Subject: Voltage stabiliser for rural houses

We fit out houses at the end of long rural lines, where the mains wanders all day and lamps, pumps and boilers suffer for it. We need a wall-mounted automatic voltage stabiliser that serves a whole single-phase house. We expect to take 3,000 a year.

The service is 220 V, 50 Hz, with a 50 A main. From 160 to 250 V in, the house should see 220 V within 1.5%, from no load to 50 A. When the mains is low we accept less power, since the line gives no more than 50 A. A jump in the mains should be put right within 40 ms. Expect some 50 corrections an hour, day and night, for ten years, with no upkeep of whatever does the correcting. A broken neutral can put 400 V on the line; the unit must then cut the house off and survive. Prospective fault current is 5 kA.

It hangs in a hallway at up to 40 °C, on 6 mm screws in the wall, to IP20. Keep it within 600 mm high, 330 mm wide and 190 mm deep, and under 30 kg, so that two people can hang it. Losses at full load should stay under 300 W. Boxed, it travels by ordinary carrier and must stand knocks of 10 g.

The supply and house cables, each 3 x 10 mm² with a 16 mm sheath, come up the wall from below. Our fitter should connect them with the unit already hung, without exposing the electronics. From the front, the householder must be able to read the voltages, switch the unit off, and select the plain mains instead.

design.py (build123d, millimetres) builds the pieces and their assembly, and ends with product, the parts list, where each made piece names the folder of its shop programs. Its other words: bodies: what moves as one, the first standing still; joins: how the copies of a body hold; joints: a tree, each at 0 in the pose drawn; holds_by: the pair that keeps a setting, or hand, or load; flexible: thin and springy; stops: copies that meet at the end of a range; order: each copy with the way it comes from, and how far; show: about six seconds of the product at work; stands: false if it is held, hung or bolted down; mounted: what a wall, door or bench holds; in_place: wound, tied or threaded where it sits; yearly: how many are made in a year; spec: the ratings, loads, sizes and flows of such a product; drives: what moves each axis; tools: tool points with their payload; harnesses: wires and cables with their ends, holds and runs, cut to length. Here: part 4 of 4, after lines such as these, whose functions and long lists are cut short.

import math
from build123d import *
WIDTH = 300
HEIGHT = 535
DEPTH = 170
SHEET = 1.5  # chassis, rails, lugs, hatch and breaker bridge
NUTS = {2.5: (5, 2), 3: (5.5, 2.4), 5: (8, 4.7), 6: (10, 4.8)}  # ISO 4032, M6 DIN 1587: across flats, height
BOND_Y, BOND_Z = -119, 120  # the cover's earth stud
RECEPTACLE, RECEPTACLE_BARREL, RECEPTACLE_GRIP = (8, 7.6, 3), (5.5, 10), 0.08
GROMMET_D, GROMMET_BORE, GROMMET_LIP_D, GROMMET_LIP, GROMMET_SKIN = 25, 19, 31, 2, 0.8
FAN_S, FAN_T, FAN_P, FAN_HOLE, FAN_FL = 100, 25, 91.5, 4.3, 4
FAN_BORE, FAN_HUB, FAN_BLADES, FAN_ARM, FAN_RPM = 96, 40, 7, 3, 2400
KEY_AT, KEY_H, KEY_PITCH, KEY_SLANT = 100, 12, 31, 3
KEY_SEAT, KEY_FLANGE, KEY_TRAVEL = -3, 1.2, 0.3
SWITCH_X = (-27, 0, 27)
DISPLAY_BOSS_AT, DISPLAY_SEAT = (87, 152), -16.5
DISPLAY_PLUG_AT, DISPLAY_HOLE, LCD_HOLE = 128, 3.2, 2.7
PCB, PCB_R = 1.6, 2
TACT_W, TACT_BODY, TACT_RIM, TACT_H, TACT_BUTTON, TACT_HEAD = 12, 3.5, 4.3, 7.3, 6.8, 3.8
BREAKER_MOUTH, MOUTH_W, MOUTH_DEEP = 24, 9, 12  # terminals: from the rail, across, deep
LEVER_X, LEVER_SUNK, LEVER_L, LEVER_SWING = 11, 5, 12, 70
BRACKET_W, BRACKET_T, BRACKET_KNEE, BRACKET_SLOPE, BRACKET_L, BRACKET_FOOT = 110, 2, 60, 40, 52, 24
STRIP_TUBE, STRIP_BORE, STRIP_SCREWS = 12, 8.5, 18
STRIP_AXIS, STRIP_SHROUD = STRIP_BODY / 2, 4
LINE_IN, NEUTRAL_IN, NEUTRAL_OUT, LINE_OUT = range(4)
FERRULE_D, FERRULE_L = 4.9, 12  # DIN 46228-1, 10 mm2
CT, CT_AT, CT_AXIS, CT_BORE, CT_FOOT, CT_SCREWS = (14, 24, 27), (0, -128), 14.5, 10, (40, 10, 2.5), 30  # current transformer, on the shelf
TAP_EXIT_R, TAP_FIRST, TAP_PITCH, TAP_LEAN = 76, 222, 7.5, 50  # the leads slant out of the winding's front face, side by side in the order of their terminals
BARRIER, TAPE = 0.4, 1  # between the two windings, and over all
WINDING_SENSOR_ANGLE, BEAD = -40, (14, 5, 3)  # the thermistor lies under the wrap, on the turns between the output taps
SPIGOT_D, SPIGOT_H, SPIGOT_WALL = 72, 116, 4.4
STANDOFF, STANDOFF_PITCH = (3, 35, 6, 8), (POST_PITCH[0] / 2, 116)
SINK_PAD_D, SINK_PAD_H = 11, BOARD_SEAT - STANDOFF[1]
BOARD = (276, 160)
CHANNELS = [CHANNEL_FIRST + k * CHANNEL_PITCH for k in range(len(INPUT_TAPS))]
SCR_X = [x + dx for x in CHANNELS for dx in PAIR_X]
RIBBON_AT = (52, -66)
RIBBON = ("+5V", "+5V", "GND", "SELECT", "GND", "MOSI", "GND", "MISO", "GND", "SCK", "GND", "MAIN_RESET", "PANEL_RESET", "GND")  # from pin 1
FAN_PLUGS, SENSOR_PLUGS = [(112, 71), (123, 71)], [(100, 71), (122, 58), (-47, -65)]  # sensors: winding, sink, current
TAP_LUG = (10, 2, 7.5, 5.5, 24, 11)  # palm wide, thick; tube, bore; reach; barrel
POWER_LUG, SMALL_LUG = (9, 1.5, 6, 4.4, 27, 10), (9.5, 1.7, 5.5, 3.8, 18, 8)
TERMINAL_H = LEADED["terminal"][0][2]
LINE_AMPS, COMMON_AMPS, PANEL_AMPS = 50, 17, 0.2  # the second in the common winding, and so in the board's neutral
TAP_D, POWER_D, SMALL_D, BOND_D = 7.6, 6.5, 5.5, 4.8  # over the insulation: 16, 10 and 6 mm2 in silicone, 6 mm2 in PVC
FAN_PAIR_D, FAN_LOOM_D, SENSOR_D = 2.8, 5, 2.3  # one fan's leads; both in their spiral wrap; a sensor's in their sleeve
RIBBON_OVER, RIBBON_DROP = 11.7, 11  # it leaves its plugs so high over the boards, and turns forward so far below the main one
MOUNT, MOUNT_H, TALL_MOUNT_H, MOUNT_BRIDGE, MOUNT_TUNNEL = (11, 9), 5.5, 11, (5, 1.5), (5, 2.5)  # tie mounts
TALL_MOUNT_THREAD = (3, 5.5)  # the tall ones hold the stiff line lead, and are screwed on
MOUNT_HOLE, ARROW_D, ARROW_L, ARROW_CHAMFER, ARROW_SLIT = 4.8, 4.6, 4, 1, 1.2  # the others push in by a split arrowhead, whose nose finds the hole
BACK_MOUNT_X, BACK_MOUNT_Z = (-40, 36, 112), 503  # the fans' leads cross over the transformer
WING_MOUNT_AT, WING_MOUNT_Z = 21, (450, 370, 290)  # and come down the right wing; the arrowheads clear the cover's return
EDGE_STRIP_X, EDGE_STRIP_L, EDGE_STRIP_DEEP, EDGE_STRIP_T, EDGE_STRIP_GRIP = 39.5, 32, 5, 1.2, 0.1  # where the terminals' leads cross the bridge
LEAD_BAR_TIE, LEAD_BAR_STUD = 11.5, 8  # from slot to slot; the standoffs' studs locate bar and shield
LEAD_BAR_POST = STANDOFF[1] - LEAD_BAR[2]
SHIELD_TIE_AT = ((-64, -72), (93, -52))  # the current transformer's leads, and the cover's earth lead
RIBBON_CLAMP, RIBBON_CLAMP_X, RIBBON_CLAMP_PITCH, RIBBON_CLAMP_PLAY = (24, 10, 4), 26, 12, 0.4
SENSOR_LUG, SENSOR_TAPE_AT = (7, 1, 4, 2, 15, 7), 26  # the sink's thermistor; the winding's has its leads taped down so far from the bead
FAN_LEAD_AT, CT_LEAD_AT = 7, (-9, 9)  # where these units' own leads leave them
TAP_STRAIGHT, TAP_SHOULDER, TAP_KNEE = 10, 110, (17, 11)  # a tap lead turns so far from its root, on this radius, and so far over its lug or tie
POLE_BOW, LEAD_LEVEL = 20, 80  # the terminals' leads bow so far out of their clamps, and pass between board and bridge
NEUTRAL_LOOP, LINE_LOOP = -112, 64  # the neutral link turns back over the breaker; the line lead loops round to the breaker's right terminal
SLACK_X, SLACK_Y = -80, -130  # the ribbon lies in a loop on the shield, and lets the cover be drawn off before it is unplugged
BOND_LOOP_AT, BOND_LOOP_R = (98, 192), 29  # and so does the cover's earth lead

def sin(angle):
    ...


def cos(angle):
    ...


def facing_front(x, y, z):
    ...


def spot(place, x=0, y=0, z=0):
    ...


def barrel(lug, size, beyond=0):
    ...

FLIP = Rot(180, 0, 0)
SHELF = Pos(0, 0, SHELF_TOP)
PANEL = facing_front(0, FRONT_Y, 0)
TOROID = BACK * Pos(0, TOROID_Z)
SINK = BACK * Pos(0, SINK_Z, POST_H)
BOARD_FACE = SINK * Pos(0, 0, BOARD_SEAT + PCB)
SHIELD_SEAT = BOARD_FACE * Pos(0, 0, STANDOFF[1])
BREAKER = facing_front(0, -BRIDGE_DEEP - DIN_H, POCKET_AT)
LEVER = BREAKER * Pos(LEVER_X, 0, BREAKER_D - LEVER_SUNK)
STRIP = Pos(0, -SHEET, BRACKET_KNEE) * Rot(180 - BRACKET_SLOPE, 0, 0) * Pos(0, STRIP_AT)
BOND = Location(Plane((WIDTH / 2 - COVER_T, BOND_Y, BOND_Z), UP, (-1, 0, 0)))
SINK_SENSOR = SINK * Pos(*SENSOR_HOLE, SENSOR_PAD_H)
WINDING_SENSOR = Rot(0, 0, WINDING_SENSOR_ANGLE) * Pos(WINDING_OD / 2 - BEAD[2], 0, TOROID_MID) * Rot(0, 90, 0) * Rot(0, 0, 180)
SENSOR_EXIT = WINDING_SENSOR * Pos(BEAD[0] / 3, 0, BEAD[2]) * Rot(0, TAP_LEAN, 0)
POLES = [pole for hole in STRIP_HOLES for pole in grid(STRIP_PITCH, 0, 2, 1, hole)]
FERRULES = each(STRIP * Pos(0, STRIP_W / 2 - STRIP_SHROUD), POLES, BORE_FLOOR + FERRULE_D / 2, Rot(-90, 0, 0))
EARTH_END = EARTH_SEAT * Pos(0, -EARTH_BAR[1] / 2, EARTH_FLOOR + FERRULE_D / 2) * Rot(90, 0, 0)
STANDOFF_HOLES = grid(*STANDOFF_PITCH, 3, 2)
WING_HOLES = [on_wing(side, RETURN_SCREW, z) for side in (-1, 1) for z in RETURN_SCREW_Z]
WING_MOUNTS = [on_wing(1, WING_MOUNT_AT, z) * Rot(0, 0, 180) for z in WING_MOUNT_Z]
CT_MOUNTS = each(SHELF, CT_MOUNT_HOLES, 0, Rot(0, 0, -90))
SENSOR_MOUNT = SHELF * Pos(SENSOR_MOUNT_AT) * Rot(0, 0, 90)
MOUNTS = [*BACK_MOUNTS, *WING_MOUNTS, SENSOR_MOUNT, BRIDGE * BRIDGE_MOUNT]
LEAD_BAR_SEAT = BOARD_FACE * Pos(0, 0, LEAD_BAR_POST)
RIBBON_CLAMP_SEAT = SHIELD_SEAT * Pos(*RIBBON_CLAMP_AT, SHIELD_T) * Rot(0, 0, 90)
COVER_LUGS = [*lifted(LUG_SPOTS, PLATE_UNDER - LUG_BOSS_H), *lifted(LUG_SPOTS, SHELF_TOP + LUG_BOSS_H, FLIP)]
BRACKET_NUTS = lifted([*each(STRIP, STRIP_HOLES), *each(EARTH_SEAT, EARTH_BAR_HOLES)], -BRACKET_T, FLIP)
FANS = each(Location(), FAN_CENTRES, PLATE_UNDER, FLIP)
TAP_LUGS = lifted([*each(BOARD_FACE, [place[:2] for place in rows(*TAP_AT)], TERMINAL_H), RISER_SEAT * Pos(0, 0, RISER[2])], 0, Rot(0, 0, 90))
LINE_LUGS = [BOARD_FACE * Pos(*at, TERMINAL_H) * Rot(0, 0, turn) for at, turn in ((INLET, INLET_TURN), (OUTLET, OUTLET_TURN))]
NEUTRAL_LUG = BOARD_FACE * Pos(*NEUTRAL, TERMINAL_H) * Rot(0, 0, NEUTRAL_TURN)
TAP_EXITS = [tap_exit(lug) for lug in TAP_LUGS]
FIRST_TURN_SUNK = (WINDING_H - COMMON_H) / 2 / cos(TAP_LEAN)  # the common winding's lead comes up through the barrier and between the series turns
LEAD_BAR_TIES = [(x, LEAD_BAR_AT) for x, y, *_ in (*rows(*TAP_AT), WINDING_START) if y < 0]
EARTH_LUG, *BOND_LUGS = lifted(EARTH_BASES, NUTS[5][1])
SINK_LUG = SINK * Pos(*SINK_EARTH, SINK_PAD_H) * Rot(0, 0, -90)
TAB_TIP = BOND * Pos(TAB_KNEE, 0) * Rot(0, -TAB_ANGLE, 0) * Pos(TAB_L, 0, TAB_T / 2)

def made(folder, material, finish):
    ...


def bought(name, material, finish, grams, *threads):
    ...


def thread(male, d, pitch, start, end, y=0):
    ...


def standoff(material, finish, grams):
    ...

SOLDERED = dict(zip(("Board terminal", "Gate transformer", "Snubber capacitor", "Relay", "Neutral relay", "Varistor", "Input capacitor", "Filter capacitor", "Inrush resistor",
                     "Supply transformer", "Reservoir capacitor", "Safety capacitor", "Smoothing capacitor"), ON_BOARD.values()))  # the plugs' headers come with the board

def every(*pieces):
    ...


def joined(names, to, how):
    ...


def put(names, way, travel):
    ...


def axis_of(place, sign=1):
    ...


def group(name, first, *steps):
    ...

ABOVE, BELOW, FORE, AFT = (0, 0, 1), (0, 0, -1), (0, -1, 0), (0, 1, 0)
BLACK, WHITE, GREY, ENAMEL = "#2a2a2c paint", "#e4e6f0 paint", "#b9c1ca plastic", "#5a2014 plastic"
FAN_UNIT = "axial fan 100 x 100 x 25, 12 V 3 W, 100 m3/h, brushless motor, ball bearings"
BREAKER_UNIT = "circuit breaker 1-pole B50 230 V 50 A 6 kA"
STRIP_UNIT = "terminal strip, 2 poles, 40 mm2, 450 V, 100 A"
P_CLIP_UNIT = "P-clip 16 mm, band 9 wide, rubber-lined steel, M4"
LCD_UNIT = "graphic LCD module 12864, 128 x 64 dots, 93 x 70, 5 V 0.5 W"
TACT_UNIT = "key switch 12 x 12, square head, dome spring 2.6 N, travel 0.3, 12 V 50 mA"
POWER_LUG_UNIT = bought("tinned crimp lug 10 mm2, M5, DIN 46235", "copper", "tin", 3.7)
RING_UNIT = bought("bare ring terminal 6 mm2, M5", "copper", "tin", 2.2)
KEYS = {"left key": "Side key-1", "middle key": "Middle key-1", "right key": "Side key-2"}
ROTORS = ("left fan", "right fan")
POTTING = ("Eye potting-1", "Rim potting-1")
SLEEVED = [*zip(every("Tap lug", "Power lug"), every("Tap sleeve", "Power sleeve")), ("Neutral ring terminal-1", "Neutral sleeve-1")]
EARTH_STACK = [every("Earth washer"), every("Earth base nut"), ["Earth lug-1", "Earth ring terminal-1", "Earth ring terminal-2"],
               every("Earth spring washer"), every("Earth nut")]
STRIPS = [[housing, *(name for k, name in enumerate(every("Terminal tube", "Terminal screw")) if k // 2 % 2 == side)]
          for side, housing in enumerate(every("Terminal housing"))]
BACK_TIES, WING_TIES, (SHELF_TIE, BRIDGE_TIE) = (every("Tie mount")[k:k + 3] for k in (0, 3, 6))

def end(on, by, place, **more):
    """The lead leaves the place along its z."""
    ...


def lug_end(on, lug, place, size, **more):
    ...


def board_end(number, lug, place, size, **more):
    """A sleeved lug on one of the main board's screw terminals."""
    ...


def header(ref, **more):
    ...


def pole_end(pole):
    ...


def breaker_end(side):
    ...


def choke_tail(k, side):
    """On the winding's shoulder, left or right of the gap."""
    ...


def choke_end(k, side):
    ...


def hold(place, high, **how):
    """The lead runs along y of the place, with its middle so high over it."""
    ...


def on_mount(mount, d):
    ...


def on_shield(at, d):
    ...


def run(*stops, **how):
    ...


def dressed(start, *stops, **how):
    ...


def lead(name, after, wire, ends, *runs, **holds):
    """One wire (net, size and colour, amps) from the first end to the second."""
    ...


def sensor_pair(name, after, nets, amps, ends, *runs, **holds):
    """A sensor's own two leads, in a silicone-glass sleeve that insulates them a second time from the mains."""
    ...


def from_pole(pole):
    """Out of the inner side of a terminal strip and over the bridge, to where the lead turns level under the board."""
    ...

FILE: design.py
def mains_harnesses():
    brown, white, blue = (f"10 mm2 silicone {colour}" for colour in ("brown", "white", "blue"))
    window, down = spot(SHELF, *CT_AT, TALL_MOUNT_H + POWER_D / 2), POLES[LINE_IN][0] - POWER_D / 2
    halves = {"in": NEUTRAL_IN, "out": NEUTRAL_OUT}
    splice = Vector(0, NEUTRAL_LOOP, LEAD_LEVEL)
    return [
        lead("Line in", "Ferrule-1", ("LINE", brown, LINE_AMPS), {"pole": pole_end(LINE_IN), "breaker": breaker_end(1)},
             dressed("pole", *from_pole(LINE_IN), (down, NEUTRAL_LOOP, LEAD_LEVEL), (down, window.Y, window.Z), "left"), dressed("left", "right"),
             dressed("right", (LINE_LOOP, window.Y, window.Z), spot(BREAKER, LINE_LOOP, 0, BREAKER_MOUTH), "breaker"),
             **{side: hold(place, TALL_MOUNT_H + POWER_D / 2, tie=mount) for side, place, mount in zip(("left", "right"), CT_MOUNTS, every("Tall tie mount"))}),
        lead("Input choke start", "Choke nut-1", ("SWITCHED", white, LINE_AMPS), choke_end(0, 1) | {"breaker": breaker_end(-1)}, dressed("choke", "breaker")),
        lead("Input choke finish", "Choke nut-1", ("L_IN", white, LINE_AMPS), choke_end(0, -1) | board_end(13, "Power lug-1", LINE_LUGS[0], POWER_LUG), dressed("choke", "J13")),
        lead("Output choke start", "Choke nut-2", ("LOAD", white, LINE_AMPS), choke_end(1, 1) | board_end(14, "Power lug-2", LINE_LUGS[1], POWER_LUG), dressed("choke", "J14")),
        lead("Output choke finish", "Choke nut-2", ("LINE_OUT", white, LINE_AMPS), choke_end(1, -1) | {"pole": pole_end(LINE_OUT)},
             dressed("choke", spot(choke_tail(1, -1), z=23), spot(FERRULES[LINE_OUT], z=POLE_BOW), "pole")),
        {"name": "Neutral", "after": "Ferrule-2",  # the board's branch is crimped into the link, under lined heat-shrink, so that each clamp holds one ferrule
         "ends": {**{key: pole_end(pole) for key, pole in halves.items()}, "splice": {"by": "splice", "at": list(splice), "along": [1, 0, 0]},
                  **board_end(15, "Neutral ring terminal-1", NEUTRAL_LUG, SMALL_LUG)},
         "runs": [*(dressed(key, *from_pole(pole), (POLES[pole][0], NEUTRAL_LOOP, LEAD_LEVEL), "splice") for key, pole in halves.items()),
                  dressed("J15", barrel(NEUTRAL_LUG, SMALL_LUG, 8), splice + (-24, 21, 8), splice + (-12, 0, 0), "splice")],
         "wires": [*(["N", f"{key}.1", "splice.1", blue, LINE_AMPS] for key in halves), ["N", "splice.1", "J15.1", "6 mm2 silicone blue", COMMON_AMPS]]},
    ]


def winding_lead(k, number, net, colour, amps, winding="Series winding-1", sunk=0):
    """Over the toroid's shoulder and down to its terminal. Unscrewed and untied, it swings forward about its root, clear of the switch module."""
    root, ref = TOROID * TAP_EXITS[k], f"J{number}"
    knee = root * Pos(0, 0, TAP_STRAIGHT) * Rot(0, -TAP_LEAN, 0)
    over = knee.position, spot(knee, TAP_SHOULDER - TAP_EXIT_R - TAP_STRAIGHT * sin(TAP_LEAN))
    lug = board_end(number, every("Tap lug")[k], TAP_LUGS[k], TAP_LUG, fitted_in_place=True)  # crimped once the toroid is potted
    start = f"Winding lead {ref}", winding, (net, f"16 mm2 aluminium silicone {colour}", amps), {"turn": end(winding, "lead", root * Pos(0, 0, -sunk))} | lug
    if k < len(CHANNELS):
        return lead(*start, dressed("turn", *over, barrel(TAP_LUGS[k], TAP_LUG, TAP_KNEE[0]), ref))
    tie = LEAD_BAR_SEAT * Pos(LEAD_BAR_TIES[k - len(CHANNELS)]) * FLIP
    return lead(*start, dressed("turn", *over, spot(tie, 0, -TAP_KNEE[1], TAP_D / 2), "bar"), dressed("bar", ref), bar=hold(tie, TAP_D / 2, tie="Lead bar-1", after="Lead bar nut-2"))


def winding_harnesses():
    taps = [(f"TAP_{row}{k + 1}", colour) for row, colour in (("OUT", "white"), ("IN", "brown")) for k in range(len(CHANNELS))]
    return [*(winding_lead(k, k + 1, *tap, LINE_AMPS) for k, tap in enumerate(taps)),
            winding_lead(len(taps), 16, "WINDING", "blue", COMMON_AMPS, "Common winding-1", FIRST_TURN_SUNK)]

def earth_harnesses():
    knee = spot(EARTH_END, z=(barrel(EARTH_LUG, POWER_LUG).Y - EARTH_END.position.Y) / cos(BRACKET_SLOPE))
    bridge, shelf = MOUNTS[-1] * Pos(0, 0, MOUNT_H + SMALL_D / 2), barrel(BOND_LUGS[0], SMALL_LUG, 20)
    drop = spot(bridge, y=24)  # in front of the choke, behind its lead to the breaker
    loop = [spot(facing_front(BOND_LOOP_AT[0], BOND_Y, BOND_LOOP_AT[1]) * Rot(0, 0, turn), BOND_LOOP_R) for turn in range(180, -1, -30)]
    return [
        lead("Case earth", "Earth lug-1", ("PE", "10 mm2 green-yellow"),
             {"bar": end("Earth terminal bar-1", "ferrule", EARTH_END, drawn="Earth ferrule-1"), "stud": lug_end("Earth stud-1", "Earth lug-1", EARTH_LUG, POWER_LUG)},
             dressed("bar", knee, "stud")),
        lead("Sink earth", "Earth ring terminal-1", ("PE", "6 mm2 silicone green-yellow"),
             {"sink": lug_end("Heat sink-1", "Earth ring terminal-3", SINK_LUG, SMALL_LUG), "stud": lug_end("Earth stud-2", "Earth ring terminal-1", BOND_LUGS[0], SMALL_LUG)},
             dressed("sink", barrel(SINK_LUG, SMALL_LUG, 28), spot(bridge, y=-8), "bridge"),
             dressed("bridge", drop, (drop.X, drop.Y, shelf.Z), shelf, "stud"), bridge=on_mount(BRIDGE_TIE, SMALL_D)),
        lead("Cover earth", "Earth ring terminal-2", ("PE", "6 mm2 flex green-yellow"),  # its loop outreaches the ribbon's, so the earth is the last to part
             {"stud": lug_end("Earth stud-3", "Earth ring terminal-2", BOND_LUGS[1], SMALL_LUG),
              "tab": end("Cover earth stud-1", "spade 6.3", TAB_TIP * Pos(RECEPTACLE_BARREL[1], 0) * Rot(0, 90, 0), drawn="Earth receptacle-1")},
             dressed("stud", barrel(BOND_LUGS[1], SMALL_LUG, 18), "shield"), run("shield", 220, *loop, "tab"),
             shield=on_shield(SHIELD_TIE_AT[1], BOND_D)),
    ]


def fan_harness():
    """Each fan's own twisted leads; from the corner on, both share a spiral wrap, which comes off when one fan is changed."""
    fans = {"left": "J19", "right": "J20"}
    holds = dict(zip(("back1", "back2", "corner", "wing1", "wing2", "wing3"), BACK_TIES + WING_TIES))
    across, down = BACK_MOUNT_X[1] - BACK_MOUNT_X[0] + 0.5, WING_MOUNT_Z[0] - WING_MOUNT_Z[1] + 0.5
    ends = {key: end(frame, "lead", fan * Pos(0, -FAN_S / 2, FAN_LEAD_AT) * Rot(90, 0, 0)) for key, frame, fan in zip(fans, every("Fan frame"), FANS)}
    for ref in fans.values():
        ends |= header(ref, after="Post screw-1", keyed="both headers have the same nets on the same pins")
    return {"name": "Fans", "after": "Fan screw-1", "ends": ends,
            "holds": {key: on_mount(mount, FAN_PAIR_D if key.startswith("back") else FAN_LOOM_D) for key, mount in holds.items()},
            "runs": [run("left", 43, "back1", across, "back2", across, "corner", cover="twisted"), run("right", 57, "corner", cover="twisted"),
                     run("corner", 62, "wing1", down, "wing2", down, "wing3", cover="spiral"),
                     *(run("wing3", 115, spot(BOARD_FACE, x, y + 22, 8), ref, cover="twisted") for ref, (x, y) in zip(fans.values(), FAN_PLUGS))],
            "wires": [[net, f"{fan}.{pin}", f"{ref}.{pin}", f"AWG24 {colour}", 0.25]
                      for fan, ref in fans.items() for pin, net, colour in ((1, "+12V", "red"), (2, "FAN_RETURN", "black"))]}


def sensor_harnesses():
    probe = SINK_SENSOR * Pos(SENSOR_LUG[4], 0, SENSOR_LUG[2] / 2) * Rot(0, 90, 0)
    post = SINK * Pos(*STANDOFF_HOLES[-1], SINK_PAD_H + STANDOFF[1] / 2) * Rot(90, 180, 0) * Pos(0, 0, (NUTS[3][0] + SENSOR_D) / 2)
    corner = BOARD_FACE * Pos(BOARD[0] / 2 - 6, BOARD[1] / 2)  # over the board's upper edge, out of the way of the cover's return
    wrap = TOROID * WINDING_SENSOR * Pos(SENSOR_TAPE_AT, 0, BEAD[2] + TAPE) * Rot(0, 0, -90)
    coil = SHELF * Pos(CT_AT) * Pos(-CT[0] / 2, *CT_LEAD_AT) * Rot(0, -90, 0)
    return [
        sensor_pair("Sink thermistor", "Board screw-1", ("NTC_SINK", "GND"), 0.001,
                    {"probe": end("Sink thermistor-1", "lead", probe)} | header("J22", keyed="tied, it reaches no other two-pole header of its series"),
                    dressed("probe", spot(probe, z=5), spot(post, 25, -8), spot(post, y=-8), "post"),
                    run("post", 100, spot(corner, 0, 3, -12), spot(corner, 0, 8), spot(corner, 0, -6, 20), "J22"), post=hold(post, 0, tie=every("Board standoff")[-1])),
        sensor_pair("Winding thermistor", "Outer wrap-1", ("NTC_WINDING", "GND"), 0.001,  # its housing goes on once the toroid is wrapped and potted
                    {"probe": end("Winding thermistor-1", "lead", TOROID * SENSOR_EXIT)} | header("J21", after="Post screw-1", fitted_in_place=True),
                    dressed("probe", "wrap"), run("wrap", 85, spot(BOARD_FACE, SENSOR_PLUGS[0][0], BOARD[1] / 2 + 15, 28), "J21"),
                    wrap=hold(wrap, SENSOR_D / 2, by="tape", on="Outer wrap-1")),
        sensor_pair("Current transformer", SHELF_TIE, ("BURDEN", "VMID"), 0.02,
                    {"coil": end("Current transformer-1", "lead", coil)} | header("J17", after="Shield screw-1", keyed="tied, it reaches no other header"),
                    run("coil", 36.5, "shelf", 102, spot(SENSOR_MOUNT, 8, 21, 30), "shield", 50, spot(SHIELD_SEAT * Pos(SENSOR_PLUGS[2]), -7, 3, 4), "J17"),
                    shelf=on_mount(SHELF_TIE, SENSOR_D), shield=on_shield(SHIELD_TIE_AT[0], SENSOR_D)),
    ]


def ribbon_harness():
    """Pin to pin, with the nets of RIBBON: a loop that unrolls as the cover is drawn off, the clamp, one fold, and in through the shield's notch."""
    clamp = spot(RIBBON_CLAMP_SEAT, z=RIBBON_CLAMP[2] / 2)
    drop, plug = spot(BOARD_FACE, RIBBON_AT[0], RIBBON_AT[1] - RIBBON_DROP, RIBBON_OVER), spot(PANEL, 0, DISPLAY_PLUG_AT, DISPLAY_SEAT - PCB - RIBBON_OVER)
    loop = [(x, y, clamp.Z) for x, y in ((SLACK_X / 4, plug.Y), (3 * SLACK_X / 4, SLACK_Y), (SLACK_X, SLACK_Y), (SLACK_X, clamp.Y))]
    amps = {net: round(PANEL_AMPS / RIBBON.count(net), 2) for net in ("+5V", "GND")}
    cores = [[net, str(pin), str(pin), "red" if pin == 1 else "grey", amps.get(net, 0.001)]
             for pin, net in enumerate(RIBBON, 1) if net != "MAIN_RESET"]  # that way is spare: only a programmer uses the pin
    return {"name": "Display ribbon", "after": "Shield screw-1",
            "ends": {"display": {"board": "Display board-1", "ref": "J1", "exit": [-1, 0, 0]}} | header("J18", exit=[0, 0, -1]),
            "holds": {"clamp": hold(RIBBON_CLAMP_SEAT, RIBBON_CLAMP[2] / 2, by="Ribbon clamp-1", row=[0, 0, -1])},
            "runs": [dressed("display", *loop, "clamp"), dressed("clamp", (drop.X, clamp.Y, clamp.Z), (drop.X, clamp.Y, drop.Z), drop, "J18")],
            "cables": [{"kind": f"ribbon {len(RIBBON)}-way", "from": "display", "to": "J18", "cores": cores}]}


product = {
    "name": "Wall-mounted thyristor voltage stabiliser, 11 kVA",
    "yearly": 3000,
    "pieces": {
        "Chassis": made("chassis", "steel DC01", BLACK),
        "Top plate": made("top_plate", "steel DC01", BLACK),
        "Wall rail": made("wall_rail", "steel DC01", BLACK),
        "Hatch": made("hatch", "steel DC01", BLACK),
        "Terminal bracket": made("terminal_bracket", "steel DC01", BLACK),
        "Breaker bridge": made("breaker_bridge", "steel DC01", BLACK),
        "Earth terminal bar": made("earth_bar", "brass C360", "tin"),
        "Cover": made("cover", "steel DC01", WHITE),
        "Cover lug": made("cover_lug", "steel DC01", WHITE),
        "Bezel": made("bezel", "ABS V0", GREY),
        "Middle key": made("middle_key", "ABS V0", GREY),
        "Side key": made("side_key", "ABS V0", GREY),
        "Lamp lens": made("lamp_lens", "PC", "#bfc6ce plastic"),  # opal
        "Window pane": made("window_pane", "acrylic", "clear"),
        "Bezel clamp": made("bezel_clamp", "stainless spring steel 301", "stainless steel") | {"flexible": True},
        "Display board": made("display_board", "FR4", "green"),
        "Core": made("core", "grain-oriented electrical steel", "steel"),
        "Core insulation": made("core_insulation", "insulation winding", "#b08d57 plastic"),
        "Common winding": made("common_winding", "aluminium winding", ENAMEL),
        "Winding barrier": made("winding_barrier", "insulation winding", "#e6dfc8 plastic"),
        "Series winding": made("series_winding", "aluminium winding", ENAMEL),
        "Outer wrap": made("outer_wrap", "insulation winding", "#cfa862 plastic"),
        "Transformer seat": made("transformer_seat", "PA6-GF30 V0", "#59625e plastic"),
        "Eye potting": made("eye_potting", "cast polyurethane", "black plastic"),
        "Rim potting": made("rim_potting", "cast polyurethane", "black plastic"),
        "Choke winding": made("choke_winding", "copper winding", "white plastic"),
        "Heat sink": made("heat_sink", "aluminium A356", "aluminium"),  # a gravity die feeds the thick stem
        "Sink post": made("sink_post", "PA6-GF30 V0", "#dcdcd4 plastic"),
        "Thermal pad": made("thermal_pad", "silicone", "#d9dccf rubber"),
        "Thyristor comb": made("thyristor_comb", "PA6-GF30 V0", "#dcdcd4 plastic"),
        "Bus bar": made("bus_bar", "copper ETP", "tin"),
        "Tap fork": made("tap_fork", "copper ETP", "tin"),
        "Main board": made("main_board", "FR4", "green"),
        "Board shield": made("board_shield", "PC V0", "clear"),
        "Lead bar": made("lead_bar", "GPO-3 laminate", "#a8352c plastic"),

        "Fan frame": bought(FAN_UNIT, "PBT-GF30 V0", "black plastic", 68),
        "Fan rotor": bought(FAN_UNIT, "PBT-GF30 V0", "black plastic", 40),
        "Breaker case": bought(BREAKER_UNIT, "PA6-GF30 V0", "#d3d6de plastic", 105),
        "Breaker lever": bought(BREAKER_UNIT, "PA6-GF30 V0", "#5c6168 plastic", 3),
        "DIN rail": bought("DIN rail 35 x 7.5, slotted, 46 long", "galvanised steel DX51D", "zinc steel", 15),
        "End stop": bought("snap-on end stop for DIN rail 35, 6 wide", "PA6 V0", "grey plastic", 7),
        "Terminal housing": bought(STRIP_UNIT, "PA6 V0", "white plastic", 9),
        "Terminal tube": bought(STRIP_UNIT, "brass", "brass", 12.5, *(thread(False, 6, 1, 3, STRIP_TUBE / 2, side * STRIP_SCREWS / 2) for side in (-1, 1))),
        "Terminal screw": bought(STRIP_UNIT, "zinc steel", "zinc steel", 4, thread(True, 6, 1, 0, 11)),
        "LCD board": bought(LCD_UNIT, "FR4", "green", 21),
        "LCD frame": bought(LCD_UNIT, "mild steel", "black", 12),
        "LCD screen": bought(LCD_UNIT, "glass and acrylic light guide", "#dfeeea plastic, lit", 38),
        "LCD strip": bought(LCD_UNIT, "silicone", "grey rubber", 1),
        "LCD header": bought("board-stacking header, 20 pins 11 long at 2.54", "brass in PBT", "black plastic", 1.3),
        "LCD spacer": bought("round spacer M2.5 x 5, bore 2.7, outside 5, nylon", "PA6", "white plastic", 0.1),
        "Switch body": bought(TACT_UNIT, "PA6", "black plastic", 0.85),
        "Switch button": bought(TACT_UNIT, "acetal (POM)", "grey plastic", 0.12),
        "Thyristor": bought("thyristor TO-247, 1200 V, 50 A mean, 79 A rms, junction to 150 C", "epoxy on copper", "black plastic", 6),
        "Board terminal": bought("solder-in screw terminal M5, 8 pins, 85 A", "brass", "tin", 7, thread(False, 5, 0.8, TERMINAL_H, TERMINAL_H - 8)),
        "Gate transformer": bought("gate pulse transformer 3:1:1, 12 V, 250 V us, 4 kV insulation", "ferrite and copper", "#8a5a22 plastic", 6),
        "Snubber capacitor": bought("film capacitor 47 nF 630 V, pitch 10", "PP film", "#a83220 plastic", 1),
        "Input capacitor": bought("film capacitor X1 100 nF 480 V, pitch 15", "PP film", "#a83220 plastic", 3.5),
        "Filter capacitor": bought("film capacitor X2 470 nF 310 V, pitch 15", "PP film", "#a83220 plastic", 4),
        "Reservoir capacitor": bought("electrolytic capacitor 47 uF 400 V, 12.5 x 25", "aluminium", "#2f4470 plastic", 4.5),
        "Safety capacitor": bought("ceramic capacitor Y1 1 nF 500 V, pitch 10", "ceramic in epoxy", "blue plastic", 1),
        "Smoothing capacitor": bought("electrolytic capacitor 470 uF 25 V, 10 x 13", "aluminium", "#2f4470 plastic", 1.5),
        "Supply transformer": bought("flyback transformer EE20, 12 V 15 W", "ferrite and copper", "#b5b51e plastic", 14),
        "Relay": bought("power relay, changeover contact 60 A 277 V, coil 12 V", "PBT-GF30 V0", "black plastic", 40),
        "Neutral relay": bought("power relay, make contact 20 A 277 V, coil 12 V", "PBT-GF30 V0", "black plastic", 12),
        "Inrush resistor": bought("wirewound fusible resistor 10 ohm 3 W, flameproof, for pulses of 5 J", "ceramic", "grey ceramic", 1.2),
        "Current transformer": bought("current transformer 75 A, 2500:1, window 10, with feet, leads and clamp diodes", "PBT-GF30 V0", "black plastic", 18),
        "Varistor": bought("varistor disc 20 mm, 440 V, with thermal fuse", "zinc oxide", "blue plastic", 9),
        "Sink thermistor": bought("NTC thermistor 10 k in ring lug M3", "copper", "tin", 1.5),
        "Winding thermistor": bought("NTC thermistor 10 k, flat bead in a 4 kV sleeve", "epoxy", "black plastic", 0.4),
        "Choke core": bought("iron powder ring core 51 x 32 x 25", "iron powder", "#6fd57f paint", 210),
        "Choke disc": bought("dished mounting disc for toroids, 50 mm, M5", "mild steel", "zinc steel", 19),
        "Choke pad": bought("rubber pad for toroid mounting disc, 60 x 1.5", "rubber EPDM", "black rubber", 4.1),
        "Choke spigot": bought("round spacer M5 x 36, bore 5.3, outside 19, nylon", "PA6", "white plastic", 10.7),
        **dict.fromkeys(("Ferrule", "Earth ferrule"), bought("wire-end ferrule terminal 10 mm2 x 12, DIN 46228-1", "copper", "tin", 1.5)),
        "Tap lug": bought("tinned bimetal crimp lug for aluminium 16 mm2, copper palm, M5", "copper and aluminium", "tin", 4),
        "Power lug": POWER_LUG_UNIT,
        "Earth lug": POWER_LUG_UNIT,
        "Earth ring terminal": RING_UNIT,
        "Neutral ring terminal": RING_UNIT,
        **{piece: bought(f"heat-shrink sleeve 12/4, adhesive-lined, 600 V, 125 C, cut {long} long", "polyolefin", "black plastic", grams) | {"flexible": True}
           for piece, long, grams in (("Tap sleeve", 20, 0.3), ("Power sleeve", 24, 0.3), ("Neutral sleeve", 15, 0.2))},
        "Terminal spacer": bought("round spacer M5 x 10, bore 5.3, outside 10, tinned brass", "brass", "tin", 4.8),
        "Earth receptacle": bought("locking receptacle terminal 6.3 x 0.8, for 6 mm2", "brass", "tin", 1.5),
        "Grommet": bought("rubber grommet, blind, for a 25 mm hole, 25 x 19, 1.5 mm panel", "rubber", "black rubber", 3.2),
        "P-clip band": bought(P_CLIP_UNIT, "zinc steel", "zinc steel", 6.8),
        "P-clip liner": bought(P_CLIP_UNIT, "rubber", "black rubber", 1.7) | {"flexible": True},
        "Tie mount": bought(f"push-in cable tie mount, {MOUNT_H} high, arrowhead for a {MOUNT_HOLE} hole, heat-stabilised to 105 C", "PA6 V0", "white plastic", 0.4),
        "Tall tie mount": bought(f"screw-on cable tie mount, {TALL_MOUNT_H} high, tapped M3, heat-stabilised to 105 C", "PA6 V0", "white plastic", 0.6,
                                 thread(False, TALL_MOUNT_THREAD[0], 0.5, 0, TALL_MOUNT_THREAD[1])),
        "Ribbon clamp": bought(f"push-in flat cable clamp with latching lid, for 14-way ribbon, two arrowheads for {MOUNT_HOLE} holes", "PA6 V0", "white plastic", 1),
        "Edge strip": bought(f"clip-on edge strip for {SHEET} sheet, cut {EDGE_STRIP_L} long", "PA6 V0", "white plastic", 0.6) | {"flexible": True},
        "Board standoff": standoff("brass", "brass", 7.7),
        "Shield standoff": standoff("PA6", "white plastic", 1),
        "Lead bar standoff": bought(f"PA6 hexagon standoff M3 x {LEAD_BAR_POST}, studs {STANDOFF[2]} and {LEAD_BAR_STUD}", "PA6", "white plastic", 1,
                                    thread(True, 3, 0.5, 0, -STANDOFF[2]), thread(True, 3, 0.5, LEAD_BAR_POST, LEAD_BAR_POST + LEAD_BAR_STUD)),
        "Thyristor sleeve": bought("polyimide insulating tube 3.1 x 3.5, 22 long, 10 kV", "polyimide", "#b8741a plastic", 0.07),
        "Thyristor washer": bought("conical spring washer M3, DIN 6796", "spring steel", "zinc steel", 0.14),
        **dict.fromkeys(("Lug washer", "Bridge washer", "Earth spring washer"), bought("conical spring washer M5, DIN 6796", "spring steel", "zinc steel", 0.7)),
        "Earth washer": bought("serrated lock washer M5, DIN 6798 A", "spring steel", "zinc steel", 0.25),
        "Fan screw": bought("thread-forming fan screw 4.8 x 12, low head", "steel", "blackened steel", 1.8, thread(True, 4.8, -1.6, 0, -12)),
        "Seat sleeve": bought("compression limiter M6, 7 x 9 x 7, knurled", "steel", "zinc steel", 1.4),  # its knurl, 0.3 over the hole, is drawn plain
        "Cover earth stud": bought("earthing weld stud with angled tab terminal 6.3 x 0.8", "mild steel S235", "copper plated steel", 0.9),
        **{piece: {"bought": size} for size, pieces in {
            "CLINCH M3": ("Hatch clinch nut", "Wing clinch nut", "Lug clinch nut"),
            "CLINCH M4": ("Bracket clinch nut", "Post clinch nut", "P-clip clinch nut"),
            "CLINCH M5": ("Rail clinch nut",),
            "STUD M6x16": ("Seat stud",),
            "STUD M5x16": ("Earth stud",),
            "STUD M5x12": ("Bridge stud",),
            "ISO7045 M2.5x16": ("LCD screw",),
            "ISO7045 M3x6": ("Hatch screw", "Cover screw", "Shield screw", "Mount screw"),
            "ISO7045 M3x8": ("Board screw", "Thermistor screw", "Sensor screw"),
            "ISO7045 M3x30": ("Thyristor screw",),
            "ISO7045 M4x8": ("Post screw",),
            "ISO7045 M4x20": ("Strip screw", "Earth bar screw"),
            "ISO7045 M5x6": ("Rail screw",),
            "ISO7045 M5x10": ("Lug screw",),
            "ISO7045 M5x20": ("Long lug screw",),
            "ISO7045 M5x50": ("Choke screw",),
            "ISO7045 M6x16": ("Earth terminal screw",),
            "ISO4762 M4x8": ("P-clip screw",),
            "ISO7380 M3x6": ("Return screw",),
            "TAPPING 2.9x8": ("Bezel screw",),
            "TAPPING 2.9x9.5": ("Display screw",),
            "TAPPING 4.2x19": ("Sink screw",),
            "ISO4032 M2.5": ("LCD nut",),
            "ISO4032 M3": ("Thyristor nut", "Sensor nut", "Lead bar nut"),
            "ISO4032 M5": ("Earth base nut", "Earth nut", "Bridge nut"),
            "ISO7040 M5": ("Choke nut",),
            "DIN1587 M6": ("Seat nut",),
            "ISO7089 M4": ("P-clip washer",),
            "ISO7089 M6": ("Seat washer",),
        }.items() for piece in pieces},
    },
    "bodies": {
        "case": ["Chassis-1"],
        "lever": ["Breaker lever-1"],
        **{name: [rotor] for name, rotor in zip(ROTORS, every("Fan rotor"))},
        **{name: [cap, button] for (name, cap), button in zip(KEYS.items(), every("Switch button"))},
    },
    "joins": [
        *joined(["Top plate-1", "Terminal bracket-1", *every("Wall rail")], "Chassis-1", "weld"),  # spot welds
        *joined(every("Cover lug"), "Cover-1", "weld"),  # spot welds
        ["Cover-1", "Cover earth stud-1", "weld"],  # by capacitor discharge
        *joined(every("Hatch clinch nut", "Wing clinch nut", "Post clinch nut", "P-clip clinch nut", "Seat stud", "Bridge stud", "Earth stud"), "Chassis-1", "press"),
        *joined(every("Bracket clinch nut"), "Terminal bracket-1", "press"),
        *joined(every("Rail clinch nut"), "Breaker bridge-1", "press"),
        *([nut, lug, "press"] for nut, lug in zip(every("Lug clinch nut"), every("Cover lug"))),
        *joined([*BACK_TIES, *WING_TIES, SHELF_TIE], "Chassis-1", "snap"),
        [BRIDGE_TIE, "Breaker bridge-1", "snap"],
        ["Ribbon clamp-1", "Board shield-1", "snap"],
        *joined(every("Edge strip"), "Breaker bridge-1", "clamp"),  # by their sprung lips
        *joined(every("Grommet"), "Hatch-1", "snap"),
        *([sleeve, lug, "glue"] for lug, sleeve in SLEEVED),  # shrunk on; their lining melts and bonds
        *joined(["Window pane-1", *every("Lamp lens")], "Bezel-1", "glue"),
        *([cap, button, "press"] for cap, button in zip(KEYS.values(), every("Switch button"))),
        *joined([*every("Switch body"), "LCD header-1"], "Display board-1", "solder"),
        ["LCD header-1", "LCD board-1", "solder"],
        *joined(["Core-1", "Common winding-1"], "Core insulation-1", "glue"),  # wound on and varnished
        *joined(["Common winding-1", "Series winding-1"], "Winding barrier-1", "glue"),  # wound on and varnished
        ["Series winding-1", "Outer wrap-1", "glue"],  # tape, wound on tight with its end stuck down
        ["Winding thermistor-1", "Series winding-1", "glue"],
        *([resin, wall, "glue"] for resin in POTTING for wall in ("Outer wrap-1", "Transformer seat-1")),  # the resin itself bonds as it sets
        *joined(every("Seat sleeve"), "Transformer seat-1", "press"),
        *([winding, core, "glue"] for winding, core in zip(every("Choke winding"), every("Choke core"))),  # wound on and varnished
        *joined(every("Thyristor", "Bus bar", "Tap fork", *SOLDERED), "Main board-1", "solder"),
        *joined(["Breaker case-1", *every("End stop")], "DIN rail-1", "snap"),  # by their sprung catches
        ["Earth receptacle-1", "Cover earth stud-1", "press"],  # pushed on by hand; its rolled springs grip the tab
    ],
    "joints": [
        *({"name": name, "type": "hinge", "on": "case", "moves": name, "at": list(fan.position), "axis": [0, 0, -1]}  # clockwise from above: they blow upward
          for name, fan in zip(ROTORS, FANS)),
        {"name": "breaker", "type": "hinge", "on": "case", "moves": "lever", "at": list(LEVER.position), "axis": [0, 0, -1], "range": [0, LEVER_SWING],
         "holds_by": ["Breaker case-1", "Breaker lever-1"]},
        *({"name": name, "type": "slide", "on": "case", "moves": name, "at": list(spot(PANEL, x, KEY_AT, DISPLAY_SEAT + TACT_H)), "axis": [0, 1, 0], "range": [0, KEY_TRAVEL]}
          for name, x in zip(KEYS, SWITCH_X)),
    ],
    "stops": [
        *({"joint": "breaker", "at": angle, "between": ["Breaker lever-1", "Breaker case-1"]} for angle in (0, LEVER_SWING)),
        *({"joint": name, "at": KEY_TRAVEL, "between": [button, body]}  # the stop at rest is inside the switch
          for name, button, body in zip(KEYS, every("Switch button"), every("Switch body"))),
    ],
    "drives": [{"joint": name, "by": [frame, rotor], "rated": 0.005, "peak": 0.01, "speed": 6 * FAN_RPM, "brake": False}
               for name, frame, rotor in zip(ROTORS, every("Fan frame"), every("Fan rotor"))],
    "tools": [],  # it carries no work
    # The unit is permanently connected: the installer brings both 3 x 10 mm2 cables through the grommets and P-clips to the outer clamps.
    # Mains, 220 V 50 A, copper 10 mm2 in silicone: line-in pole - current transformer - breaker - left choke - input bar;
    #   output bar - upper relay - lower relay's break contact - right choke - line-out pole.
    #   The lower relay's make contact is the bypass from the input bar, so no state of the relays joins the two bars.
    # Taps, to 50 A, aluminium 16 mm2 in silicone-glass sleeve: six to the input row, six to the output row, one from the first turn to the neutral relay.
    #   Each is welded to its turn under the wrap, but drawn only as far as the winding's face
    # Neutral: 10 mm2 from pole to pole; from a splice in it, 6 mm2, 17 A, on to the board's varistors, supply, voltage inputs and neutral relay.
    # Earth: both cables' cores meet in the brass bar; 10 mm2 from the bar to a stud on the back; 6 mm2 from two more studs to the heat sink and the cover.
    #   Hatch and breaker bridge are earthed by their fasteners on bare metal.
    # 12 V 1.2 A from the board's flyback supply, fused at 1 A on its mains side: both fans (0.25 A each) on a chopper, each by its own plug; relays and gate drive.
    #   Over 280 V the thyristors block and all relays open. What stays across the input (supply, varistor, X1 capacitor, divider) bears the 440 V of a lost neutral.
    # 5 V from the board's step-down converter: controller and measuring inputs; 0.2 A and the SPI link to the display board by the ribbon.
    # Thermistors and current transformer reach the controller by plugs of a smaller series than the fans'. The firmware, which is not part of this design,
    #   fires the next tap only once the last pair blocks 12 V. If it never does, or at 80 C on the heat sink or 130 C in the winding,
    #   it opens the output relay and then the neutral relay, which leaves the winding without flux.
    "harnesses": [*mains_harnesses(), *winding_harnesses(), *earth_harnesses(), fan_harness(), *sensor_harnesses(), ribbon_harness()],
    "order": [
        {"put": ["Chassis-1"]},
        put(every("Hatch clinch nut"), ABOVE, 10),
        *(put(every("Wing clinch nut")[k:k + 3], axis_of(WING_HOLES[k]), 10) for k in (0, 3)),
        put(every("Earth stud")[1:], BELOW, 20),
        put(["Earth stud-1", *every("Seat stud", "Bridge stud", "Post clinch nut", "P-clip clinch nut")], AFT, 20),
        put("Top plate-1", ABOVE, 20),
        group("bracket", "Terminal bracket-1", put(every("Bracket clinch nut"), axis_of(BRACKET_NUTS[0]), 6)),
        put("@bracket", FORE, DEPTH),
        put(every("Wall rail"), AFT, 20),
        put(BACK_TIES, FORE, 20),  # after the weldment is coated
        put(WING_TIES, axis_of(WING_MOUNTS[0]), 20),
        *({"put": [frame, rotor], "path": [[0, 0, -4], [0, -DEPTH, 0]]} for frame, rotor in zip(every("Fan frame"), every("Fan rotor"))),
        put(every("Fan screw"), ABOVE, 20),

        group("transformer", "Core-1",
              *({"put": [name], "in_place": "wound"} for name in ("Core insulation-1", "Common winding-1", "Winding barrier-1", "Series winding-1")),
              put("Winding thermistor-1", axis_of(TOROID * WINDING_SENSOR), 20),
              {"put": ["Outer wrap-1"], "in_place": "wound"},
              put("Transformer seat-1", AFT, SPIGOT_H + 10),
              put(every("Seat sleeve"), FORE, 20),
              *({"put": [name], "in_place": "poured"} for name in POTTING)),  # on a release film, which shuts the holes in the floor
        put("@transformer", FORE, DEPTH),
        put(every("Seat washer"), FORE, DEPTH),
        put(every("Seat nut"), FORE, DEPTH),  # with thread lock

        *(put([band, liner], FORE, DEPTH) for band, liner in zip(every("P-clip band"), every("P-clip liner"))),
        put(every("P-clip washer"), FORE, DEPTH),
        put(every("P-clip screw"), FORE, DEPTH),
        group("earth bar", "Earth terminal bar-1", put("Earth ferrule-1", axis_of(EARTH_END), 20), put(every("Earth terminal screw"), axis_of(STRIP), 30)),
        put("@earth bar", axis_of(STRIP), 30),
        put(every("Earth bar screw"), axis_of(STRIP), 40),
        *(put(layer[0], FORE, 20) for layer in EARTH_STACK),
        *(put(layer[1:], ABOVE, 20) for layer in EARTH_STACK[:2]),
        *(put(strip, axis_of(STRIP), 30) for strip in STRIPS),
        put(every("Strip screw"), axis_of(STRIP), 40),
        group("bridge", "Breaker bridge-1", put(every("Rail clinch nut"), AFT, 10), put("DIN rail-1", FORE, 20), put(every("Rail screw"), FORE, 20)),
        put("@bridge", FORE, DEPTH),
        put(every("Bridge washer"), FORE, DEPTH),
        put(every("Bridge nut"), FORE, DEPTH),
        put("End stop-2", FORE, 20),
        put(["Breaker case-1", "Breaker lever-1"], FORE, 40),
        put("End stop-1", FORE, 80),
        put("Current transformer-1", FORE, 60),  # the line lead's bare end is threaded through it on its way to the breaker
        put(every("Tall tie mount"), ABOVE, 10),
        put(every("Sensor screw", "Mount screw"), BELOW, 20),
        put(every("Sensor nut"), ABOVE, 10),
        put([SHELF_TIE, *every("Edge strip")], ABOVE, 10),

        put(every("Choke pad")[:2], ABOVE, 20),
        *(step for name, core, winding in zip(("input choke", "output choke"), every("Choke core"), every("Choke winding"))
          for step in (group(name, core, {"put": [winding], "in_place": "wound"}), put("@" + name, ABOVE, 80))),
        put(every("Choke spigot"), ABOVE, 50),
        put(every("Choke pad")[2:], ABOVE, 20),
        put(every("Choke disc"), ABOVE, 20),
        put(every("Choke screw"), BELOW, 60),
        put(every("Choke nut"), ABOVE, 20),  # a lock nut, run down only until the rubber pads grip with about 300 N
        put(BRIDGE_TIE, axis_of(MOUNTS[-1]), 10),
        # The inner screws are backed off for the ferrules, and tightened through the bridge's windows
        put(every("Ferrule"), axis_of(FERRULES[0]), FERRULE_L + STRIP_SHROUD),

        group("main board", "Main board-1", put(every("Bus bar", *SOLDERED), FORE, 20), put(every("Tap fork"), AFT, 20)),
        group("switch module", "Heat sink-1",
              put(every("Sink post"), AFT, 40),
              put(every("Sink screw"), FORE, 60),
              put(["Sink thermistor-1", "Earth ring terminal-3"], FORE, 50),
              put(every("Lug washer")[-1], FORE, 50),
              put(["Thermistor screw-1", every("Lug screw")[-1]], FORE, 50),
              put(every("Thermal pad"), FORE, 50),
              put("Thyristor comb-1", FORE, 50),
              put(every("Thyristor")[:len(SCR_X)], ABOVE, 30),
              put(every("Thyristor")[len(SCR_X):], BELOW, 30),
              put(every("Thyristor sleeve"), ABOVE, 30),
              put(every("Thyristor washer")[:len(SCR_X)], ABOVE, 30),
              put(every("Thyristor screw"), ABOVE, 35),
              put(every("Thyristor washer")[len(SCR_X):], BELOW, 30),
              put(every("Thyristor nut"), BELOW, 30),
              put(every("Board standoff"), FORE, 50),
              put("@main board", FORE, 20),
              put(every("Board screw", "Shield standoff", "Lead bar standoff"), FORE, 40)),
        put("@switch module", FORE, DEPTH),  # under the transformer's leads, which still stand out forward
        put(every("Post screw"), FORE, DEPTH),
        *(put(layer[1:], ABOVE, 20) for layer in EARTH_STACK[2:]),  # the sink's earth lead has come in with the module
        put("Terminal spacer-1", FORE, 80),
        *(step for lug, sleeve in SLEEVED  # each sleeve is threaded over its lug while still wide, and shrunk there
          for step in (group(lug.lower(), lug, {"put": [sleeve], "in_place": "threaded"}), put("@" + lug.lower(), FORE, 80))),
        put(every("Lug washer")[:-1], FORE, 80),
        put([*every("Lug screw")[:-1], "Long lug screw-1"], FORE, 80),
        put("Lead bar-1", FORE, 60),
        put("Lead bar nut-2", FORE, 60),  # the long tap leads are then tied to the bar
        group("shield", "Board shield-1", put("Ribbon clamp-1", FORE, 20)),
        put("@shield", FORE, 60),
        put([*every("Shield screw"), *every("Lead bar nut")[::2]], FORE, 60),

        group("display", "Display board-1",
              *(put([body, button], FORE, 20) for body, button in zip(every("Switch body"), every("Switch button"))),
              put("LCD header-1", FORE, 20),
              put(every("LCD spacer")[:4], FORE, 20),
              put(["LCD board-1", "LCD frame-1", "LCD screen-1", *every("LCD strip")], FORE, 20),
              put(every("LCD screw"), FORE, 30),
              put(every("LCD spacer")[4:], AFT, 20),
              put(every("LCD nut"), AFT, 20),
              put(list(KEYS.values()), FORE, 20)),
        *(group(lug.lower(), lug, put(nut, axis_of(place, -1), 10)) for lug, nut, place in zip(every("Cover lug"), every("Lug clinch nut"), COVER_LUGS)),
        group("cover", "Cover-1",
              *(put("@" + lug.lower(), axis_of(place), 30) for lug, place in zip(every("Cover lug"), COVER_LUGS)),
              put("Cover earth stud-1", axis_of(BOND), 20),
              put("Bezel-1", FORE, 30),  # after the weldment is coated
              put("Window pane-1", FORE, 10),
              put(every("Lamp lens", "Bezel clamp"), AFT, DEPTH),
              put(every("Bezel screw"), AFT, DEPTH),
              put("@display", AFT, DEPTH),
              put(every("Display screw"), AFT, DEPTH),
              put("Earth receptacle-1", axis_of(TAB_TIP * Rot(0, 90, 0)), 20)),  # on its lead, with the cover held in front of the case
        put("@cover", FORE, DEPTH),  # with ribbon and earth lead plugged in, and each side sprung 10 outward to pass its wing
        put(every("Cover screw")[4:], BELOW, 20),
        put(every("Return screw")[:3], axis_of(WING_HOLES[0], -1), 20),  # on a hung unit, with the short arm of a 2 mm key
        put(every("Return screw")[3:], axis_of(WING_HOLES[-1], -1), 20),
        put(every("Cover screw")[:4], ABOVE, 20),  # they draw the top plate down, level and tight on its lugs
        group("hatch", "Hatch-1", put(every("Grommet"), AFT, GROMMET_LIP_D)),
        put("@hatch", BELOW, 20),
        put(every("Hatch screw"), BELOW, 20),
    ],
    "show": [
        {"move": {"breaker": LEVER_SWING}, "seconds": 0.7},
        {"move": {"breaker": 0}, "seconds": 0.7},
        {"light": True, "seconds": 0.6},
        *({"move": {name: depth}, "seconds": 0.2} for name in KEYS for depth in (KEY_TRAVEL, 0)),
        {"move": dict.fromkeys(ROTORS, 2160), "seconds": 3, "steady": True},
    ],
    "stands": False,
    "mounted": every("Wall rail"),
    "spec": {
        "size": [WIDTH, DEPTH, HEIGHT],
        "grams": 27000,
        "volts": 220, "amps": LINE_AMPS, "hz": 50, "bil_kv": 4, "watts": 11000, "watts_lost": 220, "cooling": "AF", "ip": 20, "rpm": FAN_RPM,
        "ka": 6,  # the breaker clears this; the thyristors that conduct may not outlast a dead short
        "mates": [["DIN rail-1", "DIN rail"], ["Breaker case-1", "DIN foot"]],
    },
}
